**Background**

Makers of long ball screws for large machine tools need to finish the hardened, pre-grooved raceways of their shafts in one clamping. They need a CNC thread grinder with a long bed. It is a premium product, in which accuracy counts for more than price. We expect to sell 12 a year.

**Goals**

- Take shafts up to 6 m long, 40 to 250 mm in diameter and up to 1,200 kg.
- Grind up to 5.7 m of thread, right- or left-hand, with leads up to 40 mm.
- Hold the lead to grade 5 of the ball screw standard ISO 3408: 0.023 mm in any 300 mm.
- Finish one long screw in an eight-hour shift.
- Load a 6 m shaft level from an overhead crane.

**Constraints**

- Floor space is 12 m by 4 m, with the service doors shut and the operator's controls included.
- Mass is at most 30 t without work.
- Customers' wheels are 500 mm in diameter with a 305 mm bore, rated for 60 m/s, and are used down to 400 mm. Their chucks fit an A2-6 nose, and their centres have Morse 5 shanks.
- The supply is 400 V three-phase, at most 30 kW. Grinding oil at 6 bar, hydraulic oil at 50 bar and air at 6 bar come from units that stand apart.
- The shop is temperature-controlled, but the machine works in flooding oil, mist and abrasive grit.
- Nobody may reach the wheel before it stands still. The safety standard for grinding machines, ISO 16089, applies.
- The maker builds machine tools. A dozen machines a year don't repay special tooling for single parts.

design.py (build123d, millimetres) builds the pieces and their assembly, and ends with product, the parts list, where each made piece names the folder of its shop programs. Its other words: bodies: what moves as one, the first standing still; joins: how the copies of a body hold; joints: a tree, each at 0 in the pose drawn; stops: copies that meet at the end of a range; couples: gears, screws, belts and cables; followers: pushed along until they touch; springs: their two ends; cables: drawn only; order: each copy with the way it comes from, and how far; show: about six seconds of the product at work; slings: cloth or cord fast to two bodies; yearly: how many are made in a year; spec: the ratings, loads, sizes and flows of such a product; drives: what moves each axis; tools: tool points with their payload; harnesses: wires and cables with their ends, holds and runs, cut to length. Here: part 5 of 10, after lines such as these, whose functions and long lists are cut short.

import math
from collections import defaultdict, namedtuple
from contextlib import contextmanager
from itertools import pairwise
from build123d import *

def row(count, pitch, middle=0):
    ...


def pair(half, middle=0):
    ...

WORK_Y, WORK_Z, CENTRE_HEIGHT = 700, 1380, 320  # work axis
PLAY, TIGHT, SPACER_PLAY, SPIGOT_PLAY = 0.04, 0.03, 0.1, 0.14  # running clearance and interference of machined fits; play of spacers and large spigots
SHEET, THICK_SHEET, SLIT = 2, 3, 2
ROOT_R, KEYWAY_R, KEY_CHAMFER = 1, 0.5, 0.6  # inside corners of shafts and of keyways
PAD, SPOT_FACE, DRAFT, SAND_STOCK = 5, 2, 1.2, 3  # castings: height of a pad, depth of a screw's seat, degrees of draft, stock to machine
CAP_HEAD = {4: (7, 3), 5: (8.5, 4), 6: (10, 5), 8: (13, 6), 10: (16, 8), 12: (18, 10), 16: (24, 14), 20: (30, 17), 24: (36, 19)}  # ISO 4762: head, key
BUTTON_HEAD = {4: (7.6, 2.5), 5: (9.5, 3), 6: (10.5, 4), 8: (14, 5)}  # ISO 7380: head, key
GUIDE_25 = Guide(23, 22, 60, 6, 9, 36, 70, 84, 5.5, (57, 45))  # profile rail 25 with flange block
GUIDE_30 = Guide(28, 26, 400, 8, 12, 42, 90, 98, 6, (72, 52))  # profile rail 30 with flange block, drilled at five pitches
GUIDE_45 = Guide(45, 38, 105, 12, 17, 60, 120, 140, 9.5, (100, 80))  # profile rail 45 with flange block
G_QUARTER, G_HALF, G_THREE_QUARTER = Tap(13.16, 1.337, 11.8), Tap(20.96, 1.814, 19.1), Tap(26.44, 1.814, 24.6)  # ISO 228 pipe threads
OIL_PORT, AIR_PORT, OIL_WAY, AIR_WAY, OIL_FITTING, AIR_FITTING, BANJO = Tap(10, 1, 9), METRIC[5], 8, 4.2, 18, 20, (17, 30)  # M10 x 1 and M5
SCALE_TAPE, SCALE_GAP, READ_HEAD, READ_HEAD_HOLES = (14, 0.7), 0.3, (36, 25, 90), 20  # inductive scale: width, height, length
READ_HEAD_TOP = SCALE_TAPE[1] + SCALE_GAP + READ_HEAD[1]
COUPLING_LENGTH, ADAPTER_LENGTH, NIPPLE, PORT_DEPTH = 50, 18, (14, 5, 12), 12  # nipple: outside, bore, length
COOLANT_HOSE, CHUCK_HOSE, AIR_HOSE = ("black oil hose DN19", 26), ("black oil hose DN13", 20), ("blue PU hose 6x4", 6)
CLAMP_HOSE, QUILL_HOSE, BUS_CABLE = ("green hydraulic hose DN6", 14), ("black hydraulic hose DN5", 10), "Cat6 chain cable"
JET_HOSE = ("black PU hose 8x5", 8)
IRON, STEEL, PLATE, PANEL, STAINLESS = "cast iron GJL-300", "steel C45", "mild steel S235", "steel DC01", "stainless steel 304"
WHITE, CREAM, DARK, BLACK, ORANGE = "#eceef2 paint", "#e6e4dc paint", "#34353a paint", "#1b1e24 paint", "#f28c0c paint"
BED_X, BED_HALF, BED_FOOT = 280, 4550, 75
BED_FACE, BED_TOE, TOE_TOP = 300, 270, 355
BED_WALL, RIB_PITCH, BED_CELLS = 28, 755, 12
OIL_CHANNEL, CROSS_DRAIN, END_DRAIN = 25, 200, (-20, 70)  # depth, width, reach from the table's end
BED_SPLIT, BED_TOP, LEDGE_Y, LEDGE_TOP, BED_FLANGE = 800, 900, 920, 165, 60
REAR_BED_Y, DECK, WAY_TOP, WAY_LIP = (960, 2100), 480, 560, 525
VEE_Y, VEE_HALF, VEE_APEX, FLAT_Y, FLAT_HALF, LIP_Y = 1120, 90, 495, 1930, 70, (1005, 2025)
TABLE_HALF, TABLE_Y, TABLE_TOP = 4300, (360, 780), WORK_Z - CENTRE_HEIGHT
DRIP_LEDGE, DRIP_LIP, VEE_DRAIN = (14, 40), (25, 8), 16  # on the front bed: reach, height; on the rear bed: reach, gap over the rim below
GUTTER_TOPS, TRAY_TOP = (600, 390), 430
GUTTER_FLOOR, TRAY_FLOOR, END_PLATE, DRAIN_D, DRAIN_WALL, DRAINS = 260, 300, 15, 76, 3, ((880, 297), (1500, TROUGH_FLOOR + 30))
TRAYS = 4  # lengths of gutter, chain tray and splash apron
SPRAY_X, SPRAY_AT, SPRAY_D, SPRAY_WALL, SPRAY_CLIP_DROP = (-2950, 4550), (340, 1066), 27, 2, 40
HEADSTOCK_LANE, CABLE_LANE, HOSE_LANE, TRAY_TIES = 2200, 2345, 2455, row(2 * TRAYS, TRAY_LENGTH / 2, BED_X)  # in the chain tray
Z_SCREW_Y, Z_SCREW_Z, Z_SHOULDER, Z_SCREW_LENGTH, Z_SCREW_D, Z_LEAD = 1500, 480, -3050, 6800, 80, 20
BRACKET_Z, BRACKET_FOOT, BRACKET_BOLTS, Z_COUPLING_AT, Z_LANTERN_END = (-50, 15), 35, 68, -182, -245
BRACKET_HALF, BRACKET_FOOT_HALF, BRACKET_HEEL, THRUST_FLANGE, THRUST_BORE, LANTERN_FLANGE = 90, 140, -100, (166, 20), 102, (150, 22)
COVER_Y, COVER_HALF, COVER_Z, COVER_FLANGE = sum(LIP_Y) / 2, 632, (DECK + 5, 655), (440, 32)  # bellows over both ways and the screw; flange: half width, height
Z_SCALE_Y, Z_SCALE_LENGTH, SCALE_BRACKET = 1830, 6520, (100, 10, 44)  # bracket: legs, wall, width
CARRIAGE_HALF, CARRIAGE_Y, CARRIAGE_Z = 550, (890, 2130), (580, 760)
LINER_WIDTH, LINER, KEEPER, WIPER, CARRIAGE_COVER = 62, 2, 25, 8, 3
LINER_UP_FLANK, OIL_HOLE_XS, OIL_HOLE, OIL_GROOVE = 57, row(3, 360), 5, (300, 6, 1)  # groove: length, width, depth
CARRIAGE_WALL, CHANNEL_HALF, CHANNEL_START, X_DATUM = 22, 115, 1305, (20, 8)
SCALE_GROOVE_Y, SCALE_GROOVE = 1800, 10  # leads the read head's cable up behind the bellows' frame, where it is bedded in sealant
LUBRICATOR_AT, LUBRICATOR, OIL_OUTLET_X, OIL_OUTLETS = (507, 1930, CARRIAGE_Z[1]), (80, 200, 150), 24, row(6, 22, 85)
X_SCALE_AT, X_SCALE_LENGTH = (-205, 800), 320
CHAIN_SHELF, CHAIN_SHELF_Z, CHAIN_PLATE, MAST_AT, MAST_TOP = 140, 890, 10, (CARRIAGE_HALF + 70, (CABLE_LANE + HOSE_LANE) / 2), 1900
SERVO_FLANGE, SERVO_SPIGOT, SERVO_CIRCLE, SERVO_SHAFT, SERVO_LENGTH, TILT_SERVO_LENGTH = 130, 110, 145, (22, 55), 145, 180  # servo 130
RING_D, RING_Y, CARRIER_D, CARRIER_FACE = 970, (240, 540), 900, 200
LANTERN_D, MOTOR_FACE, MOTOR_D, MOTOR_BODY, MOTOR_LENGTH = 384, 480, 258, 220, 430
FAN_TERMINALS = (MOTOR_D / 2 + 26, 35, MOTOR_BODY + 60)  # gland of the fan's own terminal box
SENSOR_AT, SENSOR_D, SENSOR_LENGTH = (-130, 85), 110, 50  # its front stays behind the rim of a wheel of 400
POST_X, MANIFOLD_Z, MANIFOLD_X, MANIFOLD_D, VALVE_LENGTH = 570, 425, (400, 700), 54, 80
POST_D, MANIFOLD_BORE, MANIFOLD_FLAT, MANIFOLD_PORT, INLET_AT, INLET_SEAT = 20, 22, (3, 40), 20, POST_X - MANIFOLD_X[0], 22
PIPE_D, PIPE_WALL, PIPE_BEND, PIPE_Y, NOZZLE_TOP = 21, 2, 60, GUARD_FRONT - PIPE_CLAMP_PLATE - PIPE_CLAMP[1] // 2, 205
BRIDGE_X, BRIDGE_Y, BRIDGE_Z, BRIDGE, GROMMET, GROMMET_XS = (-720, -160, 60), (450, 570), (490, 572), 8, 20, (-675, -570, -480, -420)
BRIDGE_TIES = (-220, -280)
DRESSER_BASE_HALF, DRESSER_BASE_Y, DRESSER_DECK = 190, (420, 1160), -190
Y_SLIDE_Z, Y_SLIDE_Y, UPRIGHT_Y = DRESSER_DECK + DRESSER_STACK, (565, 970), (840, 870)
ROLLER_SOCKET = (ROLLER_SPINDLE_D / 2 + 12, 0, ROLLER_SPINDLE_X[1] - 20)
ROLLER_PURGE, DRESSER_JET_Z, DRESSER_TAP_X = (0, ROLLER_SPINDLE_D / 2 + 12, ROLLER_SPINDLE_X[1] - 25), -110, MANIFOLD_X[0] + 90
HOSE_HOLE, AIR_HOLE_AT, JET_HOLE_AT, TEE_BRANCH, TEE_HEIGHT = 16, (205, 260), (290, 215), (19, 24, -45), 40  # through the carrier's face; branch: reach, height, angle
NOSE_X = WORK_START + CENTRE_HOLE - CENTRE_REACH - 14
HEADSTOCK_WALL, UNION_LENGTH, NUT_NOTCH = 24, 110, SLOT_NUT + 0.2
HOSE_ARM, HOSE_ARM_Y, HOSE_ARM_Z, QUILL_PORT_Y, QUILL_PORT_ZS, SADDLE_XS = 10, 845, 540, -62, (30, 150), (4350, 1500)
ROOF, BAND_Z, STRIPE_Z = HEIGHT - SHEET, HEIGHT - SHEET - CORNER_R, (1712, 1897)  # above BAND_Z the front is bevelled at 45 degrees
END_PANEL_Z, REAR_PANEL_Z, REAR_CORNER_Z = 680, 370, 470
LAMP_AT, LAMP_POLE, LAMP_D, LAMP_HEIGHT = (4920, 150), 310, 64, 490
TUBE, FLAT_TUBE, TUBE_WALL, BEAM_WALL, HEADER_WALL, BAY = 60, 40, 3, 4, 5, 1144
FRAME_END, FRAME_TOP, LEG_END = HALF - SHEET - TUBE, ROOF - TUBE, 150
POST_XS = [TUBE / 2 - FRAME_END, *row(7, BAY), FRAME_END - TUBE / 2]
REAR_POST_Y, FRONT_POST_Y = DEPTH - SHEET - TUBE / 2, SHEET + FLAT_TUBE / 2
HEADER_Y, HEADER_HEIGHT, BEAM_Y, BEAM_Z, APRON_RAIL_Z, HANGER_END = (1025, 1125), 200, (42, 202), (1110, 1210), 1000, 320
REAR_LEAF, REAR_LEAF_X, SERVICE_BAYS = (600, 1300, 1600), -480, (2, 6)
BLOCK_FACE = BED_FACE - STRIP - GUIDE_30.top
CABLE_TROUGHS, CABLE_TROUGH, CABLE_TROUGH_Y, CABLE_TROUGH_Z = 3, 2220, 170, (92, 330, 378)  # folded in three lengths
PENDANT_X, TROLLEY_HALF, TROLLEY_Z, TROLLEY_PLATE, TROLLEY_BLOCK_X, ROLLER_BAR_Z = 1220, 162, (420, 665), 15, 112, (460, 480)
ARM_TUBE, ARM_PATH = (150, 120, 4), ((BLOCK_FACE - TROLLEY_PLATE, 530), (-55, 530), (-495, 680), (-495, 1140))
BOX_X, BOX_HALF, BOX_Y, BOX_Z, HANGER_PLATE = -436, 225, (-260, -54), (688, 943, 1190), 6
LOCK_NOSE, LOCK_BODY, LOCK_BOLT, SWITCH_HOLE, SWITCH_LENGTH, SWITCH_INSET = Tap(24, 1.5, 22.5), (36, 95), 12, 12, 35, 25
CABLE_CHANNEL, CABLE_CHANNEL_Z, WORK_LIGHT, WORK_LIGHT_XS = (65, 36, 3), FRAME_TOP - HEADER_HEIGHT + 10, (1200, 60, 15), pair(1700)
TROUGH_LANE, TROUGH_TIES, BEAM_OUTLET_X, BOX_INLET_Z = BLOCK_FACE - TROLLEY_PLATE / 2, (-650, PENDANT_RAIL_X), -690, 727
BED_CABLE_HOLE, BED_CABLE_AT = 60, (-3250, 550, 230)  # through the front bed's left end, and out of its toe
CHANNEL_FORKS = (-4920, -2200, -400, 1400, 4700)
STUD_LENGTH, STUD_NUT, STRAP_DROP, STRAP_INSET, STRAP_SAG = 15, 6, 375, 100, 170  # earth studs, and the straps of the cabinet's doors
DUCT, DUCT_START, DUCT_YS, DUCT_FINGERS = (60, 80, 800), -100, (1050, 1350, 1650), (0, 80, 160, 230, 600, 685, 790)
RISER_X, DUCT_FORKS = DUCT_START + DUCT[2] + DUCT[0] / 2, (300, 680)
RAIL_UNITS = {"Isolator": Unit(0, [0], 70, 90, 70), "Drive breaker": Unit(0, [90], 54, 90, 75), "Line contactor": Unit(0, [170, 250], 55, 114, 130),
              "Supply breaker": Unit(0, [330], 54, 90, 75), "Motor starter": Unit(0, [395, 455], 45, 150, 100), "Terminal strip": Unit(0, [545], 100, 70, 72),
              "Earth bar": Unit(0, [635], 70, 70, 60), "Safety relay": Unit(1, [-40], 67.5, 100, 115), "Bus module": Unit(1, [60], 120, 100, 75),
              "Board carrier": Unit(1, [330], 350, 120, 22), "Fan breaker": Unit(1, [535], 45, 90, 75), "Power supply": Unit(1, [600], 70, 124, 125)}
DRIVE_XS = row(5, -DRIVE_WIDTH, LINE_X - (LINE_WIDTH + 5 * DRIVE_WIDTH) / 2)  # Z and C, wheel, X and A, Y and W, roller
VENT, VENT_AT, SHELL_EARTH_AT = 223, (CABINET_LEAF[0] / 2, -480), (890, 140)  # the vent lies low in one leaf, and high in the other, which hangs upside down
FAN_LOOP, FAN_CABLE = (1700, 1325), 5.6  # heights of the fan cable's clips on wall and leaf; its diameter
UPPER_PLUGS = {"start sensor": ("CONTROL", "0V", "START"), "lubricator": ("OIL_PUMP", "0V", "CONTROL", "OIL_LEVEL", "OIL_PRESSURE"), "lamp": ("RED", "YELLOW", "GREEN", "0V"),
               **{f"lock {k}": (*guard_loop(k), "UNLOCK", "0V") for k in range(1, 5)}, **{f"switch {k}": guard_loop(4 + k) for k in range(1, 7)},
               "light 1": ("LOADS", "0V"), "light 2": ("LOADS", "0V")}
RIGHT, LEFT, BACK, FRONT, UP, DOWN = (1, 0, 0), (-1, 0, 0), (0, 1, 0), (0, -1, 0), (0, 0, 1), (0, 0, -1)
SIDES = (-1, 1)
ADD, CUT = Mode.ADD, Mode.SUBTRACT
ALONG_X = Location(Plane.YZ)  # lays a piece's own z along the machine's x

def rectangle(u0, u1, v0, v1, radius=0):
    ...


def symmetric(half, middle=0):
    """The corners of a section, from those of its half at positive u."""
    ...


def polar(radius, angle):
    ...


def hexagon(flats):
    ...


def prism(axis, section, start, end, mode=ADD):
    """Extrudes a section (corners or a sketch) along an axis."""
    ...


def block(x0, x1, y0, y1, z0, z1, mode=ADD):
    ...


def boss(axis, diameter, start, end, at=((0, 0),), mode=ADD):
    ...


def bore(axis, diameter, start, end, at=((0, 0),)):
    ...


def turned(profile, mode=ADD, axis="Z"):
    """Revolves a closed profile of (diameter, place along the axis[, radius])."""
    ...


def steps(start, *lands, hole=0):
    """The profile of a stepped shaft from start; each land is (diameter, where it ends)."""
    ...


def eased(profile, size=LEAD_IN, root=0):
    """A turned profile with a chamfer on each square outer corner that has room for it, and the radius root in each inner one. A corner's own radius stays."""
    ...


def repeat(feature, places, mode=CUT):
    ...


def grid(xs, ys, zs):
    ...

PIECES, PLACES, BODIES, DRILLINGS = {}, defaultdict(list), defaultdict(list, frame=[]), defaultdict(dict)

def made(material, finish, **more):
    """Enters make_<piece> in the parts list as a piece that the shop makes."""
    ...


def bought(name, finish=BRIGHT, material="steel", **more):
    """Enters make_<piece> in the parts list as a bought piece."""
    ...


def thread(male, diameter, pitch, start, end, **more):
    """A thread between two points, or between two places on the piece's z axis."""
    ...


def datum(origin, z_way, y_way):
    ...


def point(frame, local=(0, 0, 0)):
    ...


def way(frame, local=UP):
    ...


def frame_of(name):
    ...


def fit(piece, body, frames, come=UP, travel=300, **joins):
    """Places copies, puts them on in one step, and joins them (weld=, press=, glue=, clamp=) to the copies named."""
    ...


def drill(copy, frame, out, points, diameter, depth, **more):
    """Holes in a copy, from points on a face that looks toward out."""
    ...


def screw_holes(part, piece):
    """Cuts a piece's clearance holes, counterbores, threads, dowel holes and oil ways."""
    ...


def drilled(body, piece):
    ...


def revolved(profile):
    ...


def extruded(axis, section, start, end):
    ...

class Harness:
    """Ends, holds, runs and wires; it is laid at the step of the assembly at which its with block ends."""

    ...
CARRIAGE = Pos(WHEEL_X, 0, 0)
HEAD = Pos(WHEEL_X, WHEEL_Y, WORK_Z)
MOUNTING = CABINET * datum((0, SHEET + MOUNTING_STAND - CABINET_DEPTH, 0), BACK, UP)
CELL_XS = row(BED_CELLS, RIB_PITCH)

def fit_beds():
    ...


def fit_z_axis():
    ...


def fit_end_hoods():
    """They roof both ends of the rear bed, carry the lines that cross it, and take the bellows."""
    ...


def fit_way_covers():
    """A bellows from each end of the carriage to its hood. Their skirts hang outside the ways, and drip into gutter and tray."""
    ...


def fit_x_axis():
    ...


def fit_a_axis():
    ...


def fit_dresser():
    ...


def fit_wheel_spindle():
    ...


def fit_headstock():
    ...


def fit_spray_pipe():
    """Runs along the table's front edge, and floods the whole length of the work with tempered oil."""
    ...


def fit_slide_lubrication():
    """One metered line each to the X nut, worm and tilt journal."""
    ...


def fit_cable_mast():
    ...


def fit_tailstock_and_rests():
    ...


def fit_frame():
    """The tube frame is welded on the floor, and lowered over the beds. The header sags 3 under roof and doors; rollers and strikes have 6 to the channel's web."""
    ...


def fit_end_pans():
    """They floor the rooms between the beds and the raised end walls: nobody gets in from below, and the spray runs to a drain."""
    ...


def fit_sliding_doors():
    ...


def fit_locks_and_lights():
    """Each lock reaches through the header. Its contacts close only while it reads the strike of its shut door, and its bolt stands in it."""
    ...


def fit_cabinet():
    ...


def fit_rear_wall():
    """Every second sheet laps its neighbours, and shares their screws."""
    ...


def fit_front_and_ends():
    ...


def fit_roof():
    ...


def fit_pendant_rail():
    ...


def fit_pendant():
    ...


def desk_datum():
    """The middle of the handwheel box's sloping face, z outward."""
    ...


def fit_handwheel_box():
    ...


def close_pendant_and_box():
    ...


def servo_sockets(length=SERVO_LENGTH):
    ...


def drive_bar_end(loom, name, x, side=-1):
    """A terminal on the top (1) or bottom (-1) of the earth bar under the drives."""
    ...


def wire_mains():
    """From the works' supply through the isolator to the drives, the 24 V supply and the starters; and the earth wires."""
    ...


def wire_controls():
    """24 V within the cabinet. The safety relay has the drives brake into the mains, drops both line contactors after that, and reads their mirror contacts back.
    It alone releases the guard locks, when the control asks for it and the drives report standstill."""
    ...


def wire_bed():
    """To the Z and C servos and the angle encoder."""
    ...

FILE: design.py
def wire_wheelhead():
    """Through the front energy chain to the carriage, and up the mast to what tilts."""
    with Harness("Wheelhead cables") as loom:
        entry, gather = loom.entry("Large cable entry-1"), loom.hold("gather", MOUNTING, (DRIVE_XS[3], 1000, 110), FRONT)
        for copy, motors, encoders in (("Wheel drive-1", ["Wheel"], ["Wheel"]), ("Axis drive-2", "XA", ("X", "A", "X scale")), ("Axis drive-3", "YW", "YW"), ("Axis drive-4", ["Roller"], ["Z scale"])):
            loom.run(loom.drive(copy, motors, encoders), gather, cover="ties")
        left, = loom.ducted([loom.plug("start sensor"), loom.plug("lubricator"), loom.terminals("fan breaker", "Fan breaker-1", 1, pitch=10)], 20, [(DUCT_START, DUCT_YS[2])], DUCT_FORKS[:1])
        loom.run(left, (DRIVE_XS[0], 1450, 20), (DRIVE_XS[2], 1200, 40), gather, frame=MOUNTING, cover="ties")
        first, fixed = loom.along_tray(CABLE_LANE, 1, TRAYS)
        x, (mast_x, mast_y), shelf_z = loom.spots[entry][0].X, MAST_AT, CHAIN_SHELF_Z - CHAIN_PLATE - 28
        loom.run(gather, entry, (x + 90, CABLE_LANE - 10, 410), (x + 450, CABLE_LANE, 322), first, cover="ties")
        shelf = loom.chain(fixed, "Cable chain", 38)
        fork = loom.hold("fork", CARRIAGE, (mast_x - 130, CABLE_LANE, shelf_z), LEFT)
        loom.run(shelf, fork)
        wire_carriage(loom, fork)
        loom.run(drive_bar_end(loom, "drive bar", DRIVE_XS[3] + 30), (DRIVE_XS[3] + 20, 1250, 40), gather, frame=MOUNTING)
        loom.run(fork, loom.earth("carriage", "Earth stud-1"))
        loom.wire("PE", "drive bar.1", "carriage.1", "10 mm2 green-yellow flex", 0)  # the liners insulate the carriage from the bed
        low = loom.hold("mast", CARRIAGE, (mast_x - TUBE / 2 - 14, mast_y, 1250), UP, tie="Cable mast-1")
        top = loom.mount("mast top", "z axis", "Cable mast-1", CARRIAGE, LEFT, (mast_x - TUBE / 2, mast_y, MAST_TOP - 40), UP, 23)
        loom.run(fork, (mast_x - 230, CABLE_LANE + 30, 970), low, top, frame=CARRIAGE, cover="ties")
        wire_dresser(loom, low)
        bridge = loom.hold("bridge", HEAD, (BRIDGE_TIES[1], sum(BRIDGE_Y) / 2, BRIDGE_Z[1] + BRIDGE + 10), FRONT, tie="Hose bridge-1")
        pipe = loom.hold("pipe", HEAD, (200, PIPE_D / 2 + 10, MANIFOLD_Z), RIGHT, tie="Nozzle pipe-1")
        post = loom.hold("post", HEAD, (POST_X, POST_D / 2 + 8, 260), DOWN, tie="Manifold post-1")
        loom.run(top, (480, 1230, 680), (-150, 800, 680), bridge, (-290, 230, 610), (-130, 10, 520), pipe, frame=HEAD, cover="spiral")
        behind, below = polar(MANIFOLD_D / 2 + 10, 45)
        manifold = loom.hold("manifold", HEAD, (MANIFOLD_X[0] + 25, behind, MANIFOLD_Z - below), RIGHT, tie="Coolant manifold-1")
        loom.run(pipe, (315, 34, 408), manifold, (530, 22, 360), post, frame=HEAD)
        box = MOTOR_D / 2 + 30
        for name, by, z in (("wheel motor", "lead", 150), ("wheel encoder", "M12 8", 95)):
            loom.run(post, (MOTOR_FACE + z, 70, 190), (MOTOR_FACE + z, box - 15, 160), loom.end(name, "Wheel motor case-1", by, (box, 60, z), BACK), frame=HEAD)
        loom.cable("4x6 screened chain cable", "Wheel drive", "wheel motor", ("SU", "SV", "SW", "PE"), 15)
        loom.encoder("Wheel", "wheel encoder", ("PTC1", "PTC2"))
        x, y, z = FAN_TERMINALS
        loom.run(post, (MOTOR_FACE + z - 100, 70, 185), (MOTOR_FACE + z - 15, x - 10, 130), loom.end("wheel fan", "Wheel motor cowl-1", "lead", (x, y, z), BACK), frame=HEAD)
        loom.cable("4x0.75 chain cable", "fan breaker", "wheel fan", ("FU", "FV", "FW", "PE"), 0.2)
        down = loom.hold("nozzle", HEAD, (-PIPE_D / 2 - 3, -150, MANIFOLD_Z), FRONT, tie="Nozzle pipe-1")
        sensor = loom.end("start sensor", "Start sensor body-1", "M12 4", (0, SENSOR_D / 2 + 10, SENSOR_LENGTH / 2), BACK)
        loom.run(pipe, (250, 0, 450), (200, -25, 445), (0, -60, 450), down, (-70, -190, 370), sensor, frame=HEAD)
        loom.field_cable("3x0.34 chain cable", "start sensor", sensor, 0.1)


def wire_carriage(loom, fork):
    top, rear = CARRIAGE_Z[1], CARRIAGE_Y[1]
    pump = loom.end("lubricator", "Lubricator-1", "M12 5", (-15, LUBRICATOR[1] / 2, 110), BACK, after="Lubricator-1")
    loom.run(fork, (440, 2190, 860), pump, frame=CARRIAGE)
    loom.field_cable("5x0.5 chain cable", "lubricator", pump, 1.25)
    right, left = (loom.mount(name, "z axis", "Rear way hood-1", CARRIAGE, BACK, (x, rear + CARRIAGE_COVER, top + 80), LEFT, 21) for name, x in (("hood right", 200), ("hood left", -330)))
    split, corner = (loom.hold(name, CARRIAGE, (x, rear + 24, top + 80), LEFT) for name, x in (("split", 100), ("corner", -410)))
    loom.run(fork, right, split, left, corner, cover="ties")
    for end in loom.servo("X", "Servo case-1", servo_sockets(), 1.5, 4, exit=(*polar(1, -135), 0)):  # the plugs pass under the chain's shelf, and the cables rise in front of it
        loom.run(split, (-60, 2185, 835), (-200, 2200, 780), (-230, 2240, 680), (-150, 2310, 635), end, frame=CARRIAGE)
    for end in loom.servo("A", "Tilt servo case-1", servo_sockets(TILT_SERVO_LENGTH), 1.5, 6, exit=BACK):
        loom.run(corner, (-570, 1130, -470), (-625, 1000, -290), (-620, 760, -250), end, frame=HEAD)
    groove = [loom.hold(f"groove {z}", CARRIAGE, (SCALE_GROOVE / 2 - CARRIAGE_HALF, SCALE_GROOVE_Y, z), DOWN, by="glue", on="Carriage-1", after="Scale bracket-1") for z in (top - 20, top - 170)]
    head = loom.end("Z read head", "Read head-1", "lead", (0, READ_HEAD_TOP - 10, READ_HEAD[2] / 2), UP)
    loom.run(corner, (-535, rear + 10, top + 75), (-548, SCALE_GROOVE_Y + 70, top + 60), *groove, (-543, SCALE_GROOVE_Y + 3, 572), (-530, Z_SCALE_Y - 3, 522), head, frame=CARRIAGE)
    loom.encoder("Z scale", head)
    wall = CARRIAGE * datum((-CHANNEL_HALF - 15, rear + CARRIAGE_COVER, top + 22), BACK, UP)
    drill("Rear way hood-1", wall, UP, [(0, 0, 0)], GROMMET, CARRIAGE_COVER)
    inlet = loom.hold("grommet", wall, (0, 0, 0), DOWN, by=fit("Cable grommet", "z axis", wall * Pos(0, 0, -CARRIAGE_COVER), BACK, 20, snap=["Rear way hood-1"])[0])
    head = loom.end("X read head", "Read head-2", "M12 8", (0, READ_HEAD_TOP - 10, -READ_HEAD[2] / 2), DOWN, after="Read head-2")
    loom.run(split, (-60, rear + 70, top + 80), (-125, rear + 60, top + 30), inlet, (-125, 1640, top + 16), (-165, 1590, top + 16), (-205, 1640, top + 16), head, frame=CARRIAGE)
    loom.encoder("X scale", head)


def wire_dresser(loom, mast):
    base = loom.mount("base", "a axis", "Dresser base-1", HEAD, BACK, (120, DRESSER_BASE_Y[1], DRESSER_DECK - 22), LEFT, 22)
    slide, corner = (loom.mount(name, "y axis", "Dresser slide-1", HEAD, BACK, (x, UPRIGHT_Y[1], z), along, d) for name, x, z, along, d in (("slide", -120, 60, UP, 18), ("slide corner", 190, 150, RIGHT, 8)))
    loom.run(mast, (500, 1335, 90), (380, 1260, -20), (280, 1190, -190), base, frame=HEAD, cover="spiral")
    for end in loom.servo("Y", "Servo case-2", servo_sockets(), 1.5, 4, exit=FRONT):
        loom.run(base, (0, 1210, -245), (-30, 1310, -285), end, frame=HEAD)
    loom.run(base, (-170, 1175, -210), (-265, 1060, -160), (-170, 930, -40), slide, frame=HEAD, slack=20, cover="spiral")
    for end in loom.servo("W", "Servo case-3", servo_sockets(), 1.5, 4, exit=FRONT):
        loom.run(slide, (-200, 905, 165), (-500, 915, 130), end, frame=HEAD)
    roller = loom.end("roller", "Roller spindle case-1", "M17 4", ROLLER_SOCKET, RIGHT, after="Roller nut-1")
    loom.run(slide, (-60, 886, 145), corner, (300, 800, 130), (260, 600, 20), roller, frame=HEAD)
    loom.cable("4x1 screened chain cable", "Roller drive", roller, ("RU", "RV", "RW", "PE"), 2.2)


def lay_wheelhead_hoses():
    """Through the rear energy chain, up the mast and over the hose bridge."""
    with Harness("Wheelhead hoses") as lines:
        (mast_x, mast_y), middle, deck = MAST_AT, sum(BRIDGE_Y) / 2, BRIDGE_Z[1] + BRIDGE
        first, fixed = lines.along_tray(HOSE_LANE, 7, TRAYS)
        shelf = lines.chain(fixed, "Hose chain", 41)
        low, top = (lines.hold(name, CARRIAGE, (mast_x + TUBE / 2 + 21, mast_y, z), UP, tie="Cable mast-1") for name, z in (("mast", 1400), ("mast top", MAST_TOP - 40)))
        bridge = lines.hold("bridge", HEAD, (BRIDGE_TIES[0], middle, deck + 17), FRONT, tie="Hose bridge-1")
        pipe = lines.hold("pipe", HEAD, (150, 0, MANIFOLD_Z + (PIPE_D + AIR_HOSE[1]) / 2), RIGHT, tie="Nozzle pipe-1")
        lines.run(shelf, (mast_x + 140, HOSE_LANE, CHAIN_SHELF_Z - CHAIN_PLATE - 4), (mast_x + 220, HOSE_LANE - 20, 1020), low, top, frame=CARRIAGE, cover="ties")
        lines.run(top, (560, 1260, 700), (200, 1040, 740), (-120, 800, 650), bridge, frame=HEAD)
        ends = {"wheel": lines.end("manifold", "Small coupling-2", "fitting", (0, 0, COUPLING_LENGTH), UP), "wheel air": lines.end("purge", "Air tee-1", "fitting", (0, 0, TEE_HEIGHT), UP, after="Air tee-1")}
        lines.run(bridge, (-180, 280, 620), (70, 170, 640), (400, 270, 540), (555, 190, 435), "manifold", frame=HEAD)
        lines.run(bridge, (-220, 230, 610), (-100, 0, 520), pipe, (260, -40, 400), (200, -30, 300), (75, -5, 230), "purge", frame=HEAD)
        ring = lines.mount("ring", "x axis", "Swivel housing-1", HEAD, RIGHT, (RING_D / 2, RING_Y[0] + 100, 0), DOWN, CLAMP_HOSE[1])
        for k, (name, down, up, behind) in enumerate((("left clamp", 0, 2, [(-470, 590, 560), (-560, 585, 100), (-540, 575, -300)]),
                                                       ("right clamp", 1, 3, [(-330, 600, 620), (100, 600, 520), (400, 420, 320), ring, (570, 450, -250), (540, 560, -320)]))):
            holds = [lines.hold(f"grommet {n + 1}", frame_of(f"Grommet-{n + 1}"), (0, 0, BRIDGE / 2), UP, by=f"Grommet-{n + 1}") for n in (down, up)]
            x0, x1 = GROMMET_XS[down], GROMMET_XS[up]
            ends[name] = lines.end(name, f"Tilt clamp-{k + 1}", "fitting", (0, 40 + NIPPLE[2], 30), BACK)
            lines.run(bridge, (-290, middle - 100, deck + 50), (x0 + 60, middle - 30, deck + 120), holds[0], ((x0 + x1) / 2 - 15, middle + 10 - 20 * k, 450), holds[1], (x1, middle + 45, deck + 75), *behind, name, frame=HEAD)
        for name, (kind, d) in (("wheel", COOLANT_HOSE), ("wheel air", AIR_HOSE), ("left clamp", CLAMP_HOSE), ("right clamp", CLAMP_HOSE)):
            lines.run(lines.bulkhead(name), first, slack=2)
            lines.cable(kind, name + " port", ends[name], d=d)


def lay_dresser_hoses():
    """Seal air from the wheel spindle's tee and coolant from the manifold. The hoses are put on spindle and nozzle on the bench, and drawn through the carrier's face."""
    def through(at):
        return grid(at[:1], (CARRIER_FACE - 15, RING_Y[0] + 15), at[1:])

    with Harness("Dresser air") as lines:
        reach, high, angle = TEE_BRANCH
        start = lines.end("tee", "Air tee-1", "fitting", (*polar(reach, angle), high), (*polar(1, angle), 0))
        end = lines.end("purge", "Roller spindle case-1", "fitting", ROLLER_PURGE, BACK, after="Roller spindle case-1")
        lines.run(start, (140, -55, 140), (195, -30, 190), (205, 80, 250), *through(AIR_HOLE_AT), (AIR_HOLE_AT[0], 335, 190), end, frame=HEAD)
        lines.cable(AIR_HOSE[0], start, end, d=AIR_HOSE[1])
    with Harness("Dresser coolant") as lines:
        start = lines.end("manifold", f"Hose adapter-{len(PLACES['Hose adapter'])}", "fitting", (0, 0, ADAPTER_LENGTH), UP)
        end = lines.end("nozzle", "Dresser nozzle-1", "fitting", (0, 0, ADAPTER_LENGTH), UP, after="Dresser nozzle-1")
        lines.run(start, (440, 110, 400), (320, 125, 260), *through(JET_HOLE_AT), (310, 295, 150), (310, 280, -60), (200, 310, -130), (50, 375, -115), end, frame=HEAD)
        lines.cable(JET_HOSE[0], start, end, d=JET_HOSE[1])


def across_bed(lines, side, bundle):
    """Ties on the hood at one end of the bed."""
    x, hood = BED_X + side * (BED_HALF - 50), "Right hood-1" if side > 0 else "Left hood-1"
    ties = [lines.mount(f"hood {y:g}", "frame", hood, Pos(), UP, (x, y, COVER_Z[1]), FRONT, bundle) for y in pair(200, COVER_Y)[::-1]]
    lines.run(*ties, slack=4)
    return x, *ties


def lay_table_hoses():
    with Harness("Headstock hoses") as lines:
        first, last = lines.along_tray(HEADSTOCK_LANE, 7, 0)
        x, rear, front = across_bed(lines, -1, 26)
        fork = lines.hold("fork", Pos(), (x - 25, 900, 1100), (0.1, -0.3, 1))
        lines.run(last, (x + 100, HEADSTOCK_LANE, 400), (x, HEADSTOCK_LANE - 40, 620), (x, FLAT_Y + 40, 700), rear)
        lines.run(front, (x, 1020, 760), fork)
        lines.run(fork, (x + 75, WORK_Y + 30, WORK_Z - 30), lines.end("chuck", "Union housing-1", "fitting", (0, 0, UNION_LENGTH), UP))
        lines.run(fork, (x + 195, 920, 1330), (NOSE_X - 500, 930, WORK_Z), (NOSE_X - 100, 920, WORK_Z), lines.end("headstock air", "Air fitting-1", "fitting", (0, 0, AIR_FITTING), UP, after="Air fitting-1"))
        for name, (kind, d) in (("chuck", CHUCK_HOSE), ("headstock air", AIR_HOSE)):
            lines.run(lines.bulkhead(name), first)
            lines.cable(kind, name + " port", name, d=d)
    with Harness("Spray and quill hoses") as lines:
        x, rear, front = across_bed(lines, 1, 36)
        gather, fork = lines.hold("gather", Pos(), (x - 260, 2230, 500), (0.1, -0.3, 1)), lines.hold("fork", Pos(), (x, 1150, 695), FRONT)
        lines.run(gather, (x - 160, 2110, 700), (x - 30, 1900, 705), rear)
        lines.run(front, fork, (x + 20, 850, 920), (x + 28, 480, 1010), (x - 62, 350, 1060), lines.end("spray", "Pipe coupling-1", "fitting", (0, 0, COUPLING_LENGTH), UP))
        ties = [lines.hold(saddle, frame_of(saddle), (0, 0, SHEET + QUILL_HOSE[1]), BACK, by=saddle) for saddle in ("Weld saddle-2", "Weld saddle-1")]
        lines.run(fork, (x - 30, 910, 650), (x - 190, HOSE_ARM_Y, 340), *ties)
        arm = frame_of("Hose arm-1")
        hand, wrist = lines.chain(ties[-1], "Quill chain", 20), lines.hold("arm", arm, (HOSE_ARM + 10, HOSE_ARM_Y, 950), UP, tie="Hose arm-1")
        lines.run(hand, (90, HOSE_ARM_Y, HOSE_ARM_Z + 70), wrist, frame=arm)
        for name, z in zip(("quill back", "quill forward"), QUILL_PORT_ZS):
            lines.run(wrist, (z / 2, 790, 1130), lines.end(name, "Quill cylinder case-1", "fitting", (0, QUILL_PORT_Y, z), FRONT), frame=arm)
        for name, (kind, d) in (("spray", COOLANT_HOSE), ("quill back", QUILL_HOSE), ("quill forward", QUILL_HOSE)):
            lines.run(lines.bulkhead(name), gather)
            lines.cable(kind, name + " port", name, d=d)

def wire_front():
    """To the pendant through its chain and arm, to the handwheels through the sill beam, and to the units that stand apart."""
    with Harness("Front cables") as loom:
        riser, = loom.ducted([loom.plug("pendant"), loom.plug("units"), loom.terminals("enabling", "Safety relay-1", 1, 35, pitch=5)], 45, [(RISER_X, DUCT_YS[0] - DUCT[0] / 2)])
        entry, below, face = loom.entry("Cable entry-3"), frame_of("Cable entry-3"), RAIL_UNITS["Bus module"].depth
        fork = loom.hold("fork", below, (0, 0, 90), UP)
        lids = [loom.hold(f"lid {k}", MOUNTING, (x, y, DUCT[1] + 6), along, by="glue", on=f"Wiring duct-{k}") for k, x, y, along in ((2, 400, DUCT_YS[1], RIGHT), (4, RISER_X, 1180, FRONT))]
        for name, by, x in (("bus", "RJ45", -15), ("counter", "D-sub 15", 30)):
            loom.run(loom.end(name, "Bus module-1", by, (x, 32, face), UP, row=RIGHT), (190, 1440, 190), lids[0], frame=MOUNTING)
        loom.run(*lids, (RISER_X, 1000, 110), entry, frame=MOUNTING)
        loom.run(riser, entry, fork, cover="ties")
        loom.run(fork, loom.open_end("units", below, (0, 0, 600), DOWN))
        loom.field_cable("7x0.75 cable", "units", "units", 0.1)
        wire_pendant(loom, fork)
        wire_handwheels(loom, fork)


def wire_pendant(loom, fork):
    end_x, floor, trolley, case = BED_X - BED_HALF - END_PLATE, CABLE_TROUGH_Z[0] + THICK_SHEET + 7, Pos(PENDANT_X, 0, 0), frame_of("Pendant case-1")
    plate = loom.mount("end plate", "frame", "End plate-1", Pos(), LEFT, (end_x, Z_SCREW_Y, 400), FRONT, 14)
    x, y, z = BED_CABLE_AT
    inlet = loom.mount("bed end", "frame", "Front bed-1", Pos(), LEFT, (BED_X - BED_HALF, BED_SPLIT - BED_WALL, z), FRONT, 14)
    bridges = [(f"Cable trough-{k}", at) for k in (1, 2) for at in TROUGH_TIES]
    ties = [loom.hold(f"trough {k}", frame_of(trough), (at, TROUGH_LANE - BED_TOE, floor), RIGHT, tie=trough) for k, (trough, at) in enumerate(bridges)]
    loom.run(fork, (end_x - 550, 2100, 480), (end_x - 60, 1750, 400), plate, (end_x - 30, 1000, z - 10), inlet)
    loom.run(inlet, (end_x - 70, y + 80, z), (end_x + 30, y, z), (x - 280, y, z - 15), (x - 40, y - 110, z), (x, BED_FACE, z), (x + 90, BED_TOE - 55, z - 30), *ties)
    bar = loom.chain(ties[-1], "Pendant chain", 15)
    eye = loom.hold("eye", trolley, (0, BLOCK_FACE + 20, sum(ROLLER_BAR_Z) / 2), UP, by="Roller bar-1")
    inside = loom.hold("case", frame_of("Weld saddle-3"), (0, 0, SHEET + 9), BACK, tie="Weld saddle-3", after="Weld saddle-3")
    loom.run(bar, (22, BLOCK_FACE + 14, 418), eye, (0, BLOCK_FACE - 30, 525), *((0, y, z) for y, z in (ARM_PATH[1], (ARM_PATH[2][0] + 40, ARM_PATH[2][1] + 10), (ARM_PATH[2][0], 850), ARM_PATH[3])),
             point(trolley.inverse() * case, (40, 10, 55)), inside, frame=trolley)
    loom.run(inside, (230, 50, 90), loom.end("panel", "Machine panel-1", "pluggable 3.81 7", (220, 0, -55), DOWN, row=RIGHT, fitted_in_place=True), frame=case)
    loom.run(inside, (260, 30, 100), loom.end("control", "Control panel-1", "RJ45", (250, -40, -80), DOWN, row=RIGHT, exit=FRONT, fitted_in_place=True), frame=case)
    loom.field_cable("7x1 chain cable", "pendant", "panel", 2.6)
    loom.cable(BUS_CABLE, "bus", "control", d=6.5)


def wire_handwheels(loom, fork):
    inner, middle, box = -FRAME_END, sum(BEAM_Y) / 2, Pos(BOX_X, 0, 0)
    ties = [loom.hold(f"rail {y}", Pos(), (inner - 20, y, END_PANEL_Z + TUBE + 5), FRONT, by="glue", on="End rail-1") for y in (1950, 1200, 550)]
    grommets = []
    for name, into, wall, thickness in (("beam", "Sill beam-1", datum((BEAM_OUTLET_X, middle, BEAM_Z[0]), DOWN, BACK), BEAM_WALL),
                                        ("box", "Box back-1", box * datum((0, BOX_Y[1] + HANGER_PLATE, BOX_INLET_Z), BACK, UP), HANGER_PLATE)):
        drill(into, wall, UP, [(0, 0, 0)], GROMMET, thickness)
        grommets.append(loom.hold(name, wall, (0, 0, -2), UP, by=fit("Twin grommet", "frame", wall * Pos(0, 0, -(thickness + BEAM_WALL) / 2), way(wall), 20, snap=[into])[0]))
    mouth = loom.hold("mouth", Pos(), (inner + 30, middle, BEAM_Z[0] + BEAM_WALL + 5), RIGHT, by="glue", on="Sill beam-1")
    loom.run(fork, (inner + 130, 2260, 620), (inner + 30, 2200, 750), *ties, (inner + 14, 380, 765), (inner + 14, 280, 815), (inner - 35, 160, 960), (inner - 48, middle, 1080), mouth)
    loom.run(mouth, *grid(row(14, 300, (inner + BEAM_OUTLET_X) / 2), [middle], [BEAM_Z[0] + 20]), (BEAM_OUTLET_X - 60, middle, BEAM_Z[0] + 70), grommets[0])
    panel = loom.end("handwheels", "Handwheel panel-1", "screw", (0, -40, -35), DOWN, box * desk_datum(), row=RIGHT, pitch=3.5)
    button, split = loom.end("enabling button", "Handwheel panel-1", "screw", (60, -40, -35), DOWN, box * desk_datum(), row=RIGHT, pitch=3.5), loom.hold("desk", box, (0, -140, 850), UP)
    loom.run(grommets[0], (BEAM_OUTLET_X + 80, 90, 850), (BOX_X - 60, 70, BOX_INLET_Z + 5), grommets[1], (BOX_X, -125, 765), split)
    for end in (panel, button):
        loom.run(split, end, slack=25)
    loom.cable("4x0.25 cable", "enabling", button, ("TEST_A", "ENABLE_A", "TEST_B", "ENABLE_B"))
    loom.cable("12x0.25 screened cable", "counter", panel, amps=0.2)


def earth_cabinet_doors():
    for k in (1, 2):
        with Harness(f"Door strap {k}") as strap:
            wall, leaf = strap.earth("wall", f"Weld stud-{k + 1}"), strap.earth("leaf", f"Weld stud-{k + 5}")
            strap.run(wall, (strap.spots[wall][0] + strap.spots[leaf][0]) / 2 - (0, 0, STRAP_SAG), leaf)
            strap.wire("PE", "wall.1", "leaf.1", "6 mm2 green-yellow flex", 0)


def wire_cabinet_fan():
    """It crosses the hinge of the left door in a hanging loop."""
    with Harness("Cabinet fan") as loom:
        riser, = loom.ducted([loom.plug("fan")], 70, [(RISER_X, DUCT_YS[0] + DUCT[2] - DUCT[0] / 2)])
        leaf = frame_of("Cabinet leaf-1")
        wall, door = (loom.hold(saddle, frame_of(saddle), (0, 0, SHEET + FAN_CABLE / 2), BACK, by=saddle) for saddle in ("Small saddle-1", "Small saddle-2"))
        fan = loom.end("fan", "Filter fan-1", "ferrule", (VENT / 2 - 4.2, 70, -50), RIGHT, row=BACK, pitch=6)
        loom.run(riser, (RISER_X + 40, 1900, 150), (RISER_X + 90, 1820, 270), wall, frame=MOUNTING, cover="sleeve")
        loom.run(wall, (70, -170, -40), door, frame=leaf, slack=40)
        loom.run(door, fan)
        loom.field_cable("2x0.75 cable", "fan", fan, 0.6)


def wire_roof():
    """Along the header to locks, lights, extractors, lamp and end doors, and along the rear top rail to the rear doors."""
    with Harness("Roof cables") as loom:
        plugs = [name for name in UPPER_PLUGS if name not in ("start sensor", "lubricator")]
        starters = [loom.terminals(f"starter {k}", f"Motor starter-{k}", -1, pitch=10) for k in (1, 2)]
        riser, = loom.ducted([*map(loom.plug, plugs), *starters], 45, [(RISER_X, DUCT_YS[0] + DUCT[2] - DUCT[0])])
        entry, lane, lamp = loom.entry("Large cable entry-2"), HEADER_Y[1] + CABLE_CHANNEL[0] / 2, "Signal lamp pole-1"
        for k in range(1, 7):
            loom.field_cable("4x0.5 cable", f"switch {k}", loom.end(f"switch {k}", f"Door switch-{k}", "lead", (0, 0, -SWITCH_LENGTH), DOWN), 0.1)
        for k in range(1, 5):
            loom.field_cable("6x0.5 cable", f"lock {k}", loom.end(f"lock {k}", f"Guard lock-{k}", "M12 8", (0, 0, LOCK_BODY[1]), UP, exit=RIGHT), 0.3)
        for k, starter in enumerate(starters, 1):
            loom.field_cable("2x0.75 cable", f"light {k}", loom.end(f"light {k}", f"Work light-{k}", "lead", (0, WORK_LIGHT[1] / 2, 7), BACK), 0.6)
            loom.cable("4x1.5 cable", starter, loom.end(f"extractor {k}", f"Mist extractor-{k}", "lead", (0, -130, 0), DOWN), (*(f"M{k}{phase}" for phase in "UVW"), "PE"), 1.1)
        loom.field_cable("4x0.5 cable", "lamp", loom.end("lamp", lamp, "M12 5", (0, 0, 0), DOWN, exit=BACK), 0.15)
        served = [name for name, end in loom.ends.items() if end.get("by") in ("lead", "M12 5", "M12 8") and name not in ("switch 5", "switch 6")]
        forks = [loom.hold(f"channel {x}", Pos(), (x, lane, CABLE_CHANNEL_Z + 18), RIGHT) for x in CHANNEL_FORKS]
        for name in served:
            k = max(0, sum(x < loom.spots[name][0].X for x in CHANNEL_FORKS) - 1)
            fork, rise = forks[k], (CHANNEL_FORKS[k] + (110 if k else -110), lane + 25, CABLE_CHANNEL_Z + 70)
            if name == "lamp":
                roof = loom.hold("roof", Pos(), (LAMP_AT[0], HEADER_Y[0] - 100, ROOF - 4), FRONT, by="glue", on="Right end roof-1")
                near = loom.hold("near lamp", Pos(), (LAMP_AT[0], LAMP_AT[1] + 200, ROOF - 4), FRONT, by="glue", on="Right end roof-1")
                loom.run(fork, rise, (LAMP_AT[0], lane, FRAME_TOP + 20), roof, near, name, slack=16)
            else:
                loom.run(fork, rise, name, slack=20)
        bearer = loom.mount("bearer", "frame", "Cross bearer-1", Pos(), DOWN, (POST_XS[0], 1750, FRAME_TOP), FRONT, 28)
        x = loom.spots[entry][0].X
        loom.run(riser, entry, (x - 15, 2190, ROOF - 40), bearer, (x - 120, 1300, CABLE_CHANNEL_Z + 70), forks[0], cover="ties")
        loom.run(*forks, in_="Cable channel-1")
        ties = [loom.hold(f"bay {bay}", Pos(), (sum(posts) / 2 - 200, REAR_POST_Y - 1.5 * TUBE - (6 if bay <= SERVICE_BAYS[0] else 3), FRAME_TOP - TUBE / 2), RIGHT, by="glue", on="Rear top rail-1")
                for bay, posts in enumerate(pairwise(POST_XS[:-1]))]
        loom.run(entry, (x + 60, 2340, ROOF - 55), *ties)
        for k, bay in enumerate(SERVICE_BAYS, 5):
            loom.run(ties[bay], f"switch {k}", slack=15)


fit_beds()
fit_z_axis()
fit_end_hoods()
fit_way_covers()
fit_x_axis()
fit_a_axis()
fit_slide_lubrication()
fit_wheel_spindle()
fit_dresser()
lay_dresser_hoses()
fit_cable_mast()
fit_headstock()
fit_pendant_rail()
fit_frame()
fit_locks_and_lights()
fit_spray_pipe()
fit_tailstock_and_rests()
lay_wheelhead_hoses()
fit_cabinet()
wire_mains()
wire_controls()
wire_bed()
wire_wheelhead()
fit_end_pans()
lay_table_hoses()
fit_front_and_ends()
fit_sliding_doors()
fit_roof()
fit_pendant()
fit_handwheel_box()
wire_front()
close_pendant_and_box()
fit_rear_wall()
earth_cabinet_doors()
wire_cabinet_fan()
wire_roof()


# ======== Pieces ========
# ---- Standard parts
def make_cap_screw(diameter, length):
    head, key = CAP_HEAD[diameter]
    with BuildPart() as part:
        turned(steps(-length, (diameter, 0), (head, diameter)))
        prism("Z", hexagon(key), 0.45 * diameter, diameter, CUT)
    return part.part


def make_button_screw(diameter, length):
    head, key = BUTTON_HEAD[diameter]
    high = 0.55 * diameter
    with BuildPart() as part:
        turned([(0, -length), (diameter, -length), (diameter, 0), (head, 0), (head, high, 0.8 * high), (0, high)])
        prism("Z", hexagon(key), 0.4 * high, high, CUT)
    return part.part


def make_dowel_pin(diameter, length):
    return revolved(steps(0, (diameter, length)))


def rail_section(guide, play=0):
    half, high = guide.width / 2 + play, guide.height
    waist = 0.325 * guide.width + play
    return symmetric([(half, 0), (half, 0.3 * high), (waist, 0.45 * high), (waist, 0.6 * high), (half, 0.75 * high), (half, 0.92 * high), (half - 2, high + play)])


def guide_rail(guide, length, piece):
    """A profile rail along z, its foot on y = 0."""
    with BuildPart() as part:
        prism("Z", rail_section(guide), -length / 2, length / 2)
        screw_holes(part, piece)
    return part.part


def guide_block(guide, piece):
    half, narrow, end = guide.block_width / 2, 0.36 * guide.block_width, guide.block_length / 2
    with BuildPart() as part:
        prism("Z", symmetric([(narrow, guide.gap), (narrow, 0.45 * guide.top), (half, 0.55 * guide.top), (half, guide.top)]), -0.72 * end, 0.72 * end)
        block(1 - narrow, narrow - 1, guide.gap + 0.5, guide.top - 1, -end, end)  # return caps and seals
        prism("Z", rail_section(guide, PLAY), -end, end, CUT)
        screw_holes(part, piece)
    return part.part


@bought("roller guide flange block 45, preloaded, with top lubrication port and O-ring", grams=3200)
def make_large_block():
    with BuildPart() as part:
        add(guide_block(GUIDE_45, "Large block"))
        bore("Y", OIL_HOLE, GUIDE_45.height, GUIDE_45.top)
    return part.part


@bought("ball guide flange block 30", grams=1100)
def make_trolley_block():
    return guide_block(GUIDE_30, "Trolley block")


def nipple_head():
    return revolved([(0, -3), (4.8, -3), (4.8, 8), (6.5, 8), (6.5, 12, 2), (0, 12)])


@bought("roller guide flange block 25, preloaded, with scrapers and grease nipple at 45 degrees", grams=720)
def make_small_block():
    with BuildPart() as part:
        add(guide_block(GUIDE_25, "Small block"))
        repeat(nipple_head(), [Pos(0, (GUIDE_25.height + GUIDE_25.top) / 2, GUIDE_25.block_length / 2) * Rot(0, 45, 0)], ADD)
    return part.part


def inner_ring(hole, outside, width):
    land = hole + 0.32 * (outside - hole)
    return revolved(eased([(hole, 0, 1.1 * ROOT_R), (land, 0), (land, width), (hole, width, 1.1 * ROOT_R)], 0.5))


def outer_ring(hole, outside, width):
    """The outer ring, with the recessed room of balls and seals."""
    lip, face = hole + 0.32 * (outside - hole) + 2 * PLAY, hole + 0.7 * (outside - hole)
    return revolved([(outside - 1, 0), (outside, 0.5), (outside, width - 0.5), (outside - 1, width), (face, width), (face, width - 0.5), (lip, width - 0.5), (lip, 0.5), (face, 0.5), (face, 0)])


def locknut(hole, outside, width):
    with BuildPart() as part:
        turned(steps(0, (outside, width), hole=hole))
        with PolarLocations(outside / 2, 4):
            Box(5, outside / 10, 2 * width, mode=CUT)
    return part.part


def coupling(piece, outside, length, first_bore, second_bore):
    """Two clamping hubs and the flexible element between them."""
    with BuildPart() as part:
        turned(steps(0, (outside, 0.4 * length), (outside - 6, 0.6 * length), (outside, length)))
        bore("Z", first_bore, 0, length / 2)
        bore("Z", second_bore, length / 2, length)
        for start in (0, 0.6 * length):
            block(0, outside, *pair(SLIT / 2), start, start + 0.4 * length, CUT)
        screw_holes(part, piece)
    return part.part


def gear_section(module, teeth, backlash):
    """Involute teeth of 20 degrees with round roots, one centred on +x."""
    pitch_radius, pressure = module * teeth / 2, math.radians(20)
    base, root, tip = pitch_radius * math.cos(pressure), pitch_radius - 1.25 * module, pitch_radius + module
    blend = module * min(0.3, 15 / teeth)  # the hob's fillet runs further up the flank of a small gear

    def half_tooth(radius):
        roll = math.acos(min(base / radius, 1))
        return math.degrees((math.pi * module / 2 - backlash) / (2 * pitch_radius) + math.tan(pressure) - pressure - math.tan(roll) + roll)

    middles = [360 * k / teeth for k in range(teeth)]
    flanks = [[polar(r, middle + side * half_tooth(r)) for r in (root + blend, pitch_radius, tip)[::-side]] for middle in middles for side in SIDES]
    rising, falling = flanks[::2], flanks[1::2]
    roots = [(a[-1], polar(root, middle + 180 / teeth), b[0]) for middle, a, b in zip(middles, falling, rising[1:] + rising)]
    lines = [(a[-1], b[0]) for a, b in zip(rising, falling)]
    return Sketch([Face(Wire([Edge.make_three_point_arc(*arc) for arc in flanks + roots] + [Edge.make_line(*line) for line in lines]))])


def screwed_fitting(size, shank, flats, high, hole=0):
    """A threaded shank under a hexagon."""
    with BuildPart() as part:
        boss("Z", size.d, -shank, 0)
        prism("Z", hexagon(flats), 0, high)
        if hole:
            bore("Z", hole, -shank, high)
    return part.part


@bought("straight push-in fitting M10 x 1 for oil tube 6, 30 bar", "brass", "brass", grams=18, threads=[thread(True, *OIL_PORT[:2], 0, -8)])
def make_oil_fitting():
    return screwed_fitting(OIL_PORT, 8, 14, OIL_FITTING, 4)


@bought("socket pipe plug DIN 906 M10 x 1", "zinc steel", grams=3, threads=[thread(True, *OIL_PORT[:2], 0, -8)])
def make_oil_plug():
    with BuildPart() as part:
        boss("Z", OIL_PORT.d, -8, 0)
        prism("Z", hexagon(5), -4, 0, CUT)
    return part.part


@bought("banjo fitting M10 x 1 for tube 6", "brass", "brass", grams=25, threads=[thread(True, *OIL_PORT[:2], 0, -8)])
def make_banjo_fitting():
    with BuildPart() as part:
        turned(steps(-8, (OIL_PORT.d, 0), (BANJO[0], BANJO[1] + 7)))
        prism("Z", hexagon(14), BANJO[1] + 7, BANJO[1] + 12)
        bore("Z", 4, -8, BANJO[1] + 2)
    return part.part


def poppet_sleeve(outside, hole, start, end):
    """The sleeve of a self-sealing coupling along z, with its poppet on a web."""
    turned(steps(start, (outside, end), hole=hole))
    block(*pair(hole / 2 + 1), -1, 1, end - 14, end - 8)
    boss("Z", hole / 2, end - 14, end)


def hose_coupling(flats, hole, stem):
    with BuildPart() as part:
        prism("Z", hexagon(flats), 0, 14)
        turned(stem)
        bore("Z", hole, -20, 14)
        poppet_sleeve(flats - 1, hole, 14, COUPLING_LENGTH)
    return part.part


@bought("straight hose adapter G1/4", "zinc steel", grams=30, threads=[thread(True, *G_QUARTER[:2], 0, -PORT_DEPTH)])
def make_hose_adapter():
    with BuildPart() as part:
        turned(steps(-PORT_DEPTH, (G_QUARTER.d, 0), (NIPPLE[0], ADAPTER_LENGTH)))
        prism("Z", hexagon(19), 0, 7)
        bore("Z", NIPPLE[1], -PORT_DEPTH, ADAPTER_LENGTH)
    return part.part


@bought("self-sealing hose coupling G1/2", "brass", "brass", grams=120, threads=[thread(True, *G_HALF[:2], 0, -10)])
def make_small_coupling():
    return hose_coupling(24, 15, steps(-10, (G_HALF.d, 0)))


@bought("self-sealing hose coupling G3/4", "brass", "brass", grams=200, threads=[thread(True, *G_THREE_QUARTER[:2], 0, -14)])
def make_large_coupling():
    return hose_coupling(32, 19, steps(-14, (G_THREE_QUARTER.d, 0)))


@bought("self-sealing hose coupling with press socket for pipe 27", "brass", "brass", grams=220)
def make_pipe_coupling():
    return hose_coupling(32, 19, steps(-20, (31, 0), hole=SPRAY_D))


@bought("straight push-in fitting M5 for air tube 6", "brass", "brass", grams=6, threads=[thread(True, *AIR_PORT[:2], 0, -5)])
def make_air_fitting():
    return screwed_fitting(AIR_PORT, 5, 10, AIR_FITTING, 2.5)


@bought("push-in run tee M5 for air tube 6", "brass", "brass", grams=16, threads=[thread(True, *AIR_PORT[:2], 0, -5)])
def make_air_tee():
    reach, high, angle = TEE_BRANCH
    branch = [Pos(0, 0, high) * Rot(0, 0, angle) * ALONG_X]
    with BuildPart() as part:
        add(screwed_fitting(AIR_PORT, 5, 10, TEE_HEIGHT))
        repeat(revolved(steps(0, (9, reach))), branch, ADD)
        repeat(revolved(steps(0, (2.5, reach))), branch)
        bore("Z", 3, -5, TEE_HEIGHT)
    return part.part


@bought("side jet nozzle G1/4, orifice 3, for hose 8", "brass", "brass", grams=40, threads=[thread(True, *G_QUARTER[:2], 0, -PORT_DEPTH)])
def make_dresser_nozzle():
    """Aims up into the nip of wheel and roller"""
    with BuildPart() as part:
        turned(steps(-26, (11, -PORT_DEPTH), (G_QUARTER.d, 0), (NIPPLE[0], ADAPTER_LENGTH)))
        prism("Z", hexagon(19), 0, 7)
        bore("Z", NIPPLE[1], -23, ADAPTER_LENGTH)
        repeat(revolved(steps(0, (3, 10))), [Pos(0, 0, -20) * Rot(-105, 0, 0)])
    return part.part


@bought("absolute inductive read head, 5 V, 0.1 micron, IP67", "aluminium", "aluminium", grams=160)
def make_read_head():
    with BuildPart() as part:
        block(*pair(READ_HEAD[0] / 2), READ_HEAD_TOP - READ_HEAD[1], READ_HEAD_TOP, *pair(READ_HEAD[2] / 2))
        screw_holes(part, "Read head")
    return part.part


def scale_tape(length):
    return extruded("Z", rectangle(*pair(SCALE_TAPE[0] / 2), 0, SCALE_TAPE[1]), *pair(length / 2))


@bought("absolute inductive scale tape 14 x 6520, self-adhesive, 3 micron a metre", "stainless steel", "stainless steel", grams=480)
def make_z_scale():
    return scale_tape(Z_SCALE_LENGTH)


@bought("absolute inductive scale tape 14 x 320, self-adhesive, 3 micron a metre", "stainless steel", "stainless steel", grams=24)
def make_x_scale():
    return scale_tape(X_SCALE_LENGTH)


# ---- Beds and table
def core_cells(y0, y1, z0, z1, window):
    """A row of cored rooms between the cross ribs, each with a core window in the sole"""
    half, middle = (RIB_PITCH - BED_WALL) / 2, (y0 + y1) / 2
    with BuildPart() as core:
        prism("X", rectangle(y0, y1, z0, z1, 15), -half, half)
        prism("Z", rectangle(40 - half, half - 40, middle - window / 2, middle + window / 2, 50), BED_FOOT, z0)
    repeat(core.part, [(x, 0, 0) for x in CELL_XS])


def drip_ledge_section():
    """On the front bed's back, over the gutter's rim; its nose hangs lower than its root."""
    (reach, high), nose = DRIP_LEDGE, GUTTER_TOPS[0] + 4
    return [(BED_SPLIT, nose + 8), (BED_SPLIT + reach, nose), (BED_SPLIT + reach, nose + high - reach), (BED_SPLIT, nose + high)]


def front_bed_body():
    inner_ribs = (BED_CELLS / 2 - 0.5) * RIB_PITCH
    with BuildPart() as part:
        prism("X", [(BED_TOE, BED_FOOT), (LEDGE_Y, BED_FOOT), (LEDGE_Y, LEDGE_TOP), (BED_SPLIT, LEDGE_TOP), *drip_ledge_section(), (BED_SPLIT, BED_TOP), (BED_FACE, BED_TOP),
                    (BED_FACE, TOE_TOP + BED_FACE - BED_TOE), (BED_TOE, TOE_TOP)], -BED_HALF, BED_HALF)
        core_cells(BED_FACE + BED_WALL, BED_SPLIT - BED_WALL, BED_FOOT + BED_WALL, BED_TOP - OIL_CHANNEL - BED_WALL, 340)
        prism("X", rectangle(BED_FACE + 95, BED_SPLIT - 95, 190, BED_TOP - 130, 90), -inner_ribs, inner_ribs, CUT)  # windows in the ribs
        block(50 - BED_HALF, BED_HALF - 50, BED_FACE + 18, TABLE_Y[0] - 2, BED_TOP - OIL_CHANNEL, BED_TOP, CUT)  # oil channel
        drains = [pair(CROSS_DRAIN / 2, x) for x in row(BED_CELLS - 1, RIB_PITCH)] + [[side * (TABLE_HALF + x) for x in END_DRAIN] for side in SIDES]
        for ends in drains:  # to the gutter, under the table and round the mouths of its slots
            block(*ends, BED_FACE + 30, BED_SPLIT, BED_TOP - OIL_CHANNEL, BED_TOP, CUT)
        bore("Y", 90, BED_TOE, BED_SPLIT, [(x, 230) for x in pair(3.5 * RIB_PITCH, -BED_X / 2)])  # for lifting bars
        bore("X", BED_CABLE_HOLE, -BED_HALF, CELL_XS[0], [BED_CABLE_AT[1:]])
        bore("Y", BED_CABLE_HOLE, BED_TOE, BED_CABLE_AT[1], [(BED_CABLE_AT[0] - BED_X, BED_CABLE_AT[2])])
    return part.part


@made(IRON, DARK)
def make_front_bed():
    return drilled(front_bed_body(), "Front bed")


def vee_section(top=WAY_TOP):
    """The V way, with the relief at its root."""
    return symmetric([(8, VEE_APEX - 5), (8, VEE_APEX + 8), (top - VEE_APEX, top)], VEE_Y)


def bracket_pads():
    """From where to where the thrust brackets stand along the rear bed."""
    return [sorted(x - BED_X + side * z for z in (BRACKET_HEEL - PAD, BRACKET_Z[1] + PAD)) for side, x in ((1, Z_SHOULDER), (-1, Z_SHOULDER + Z_SCREW_LENGTH))]
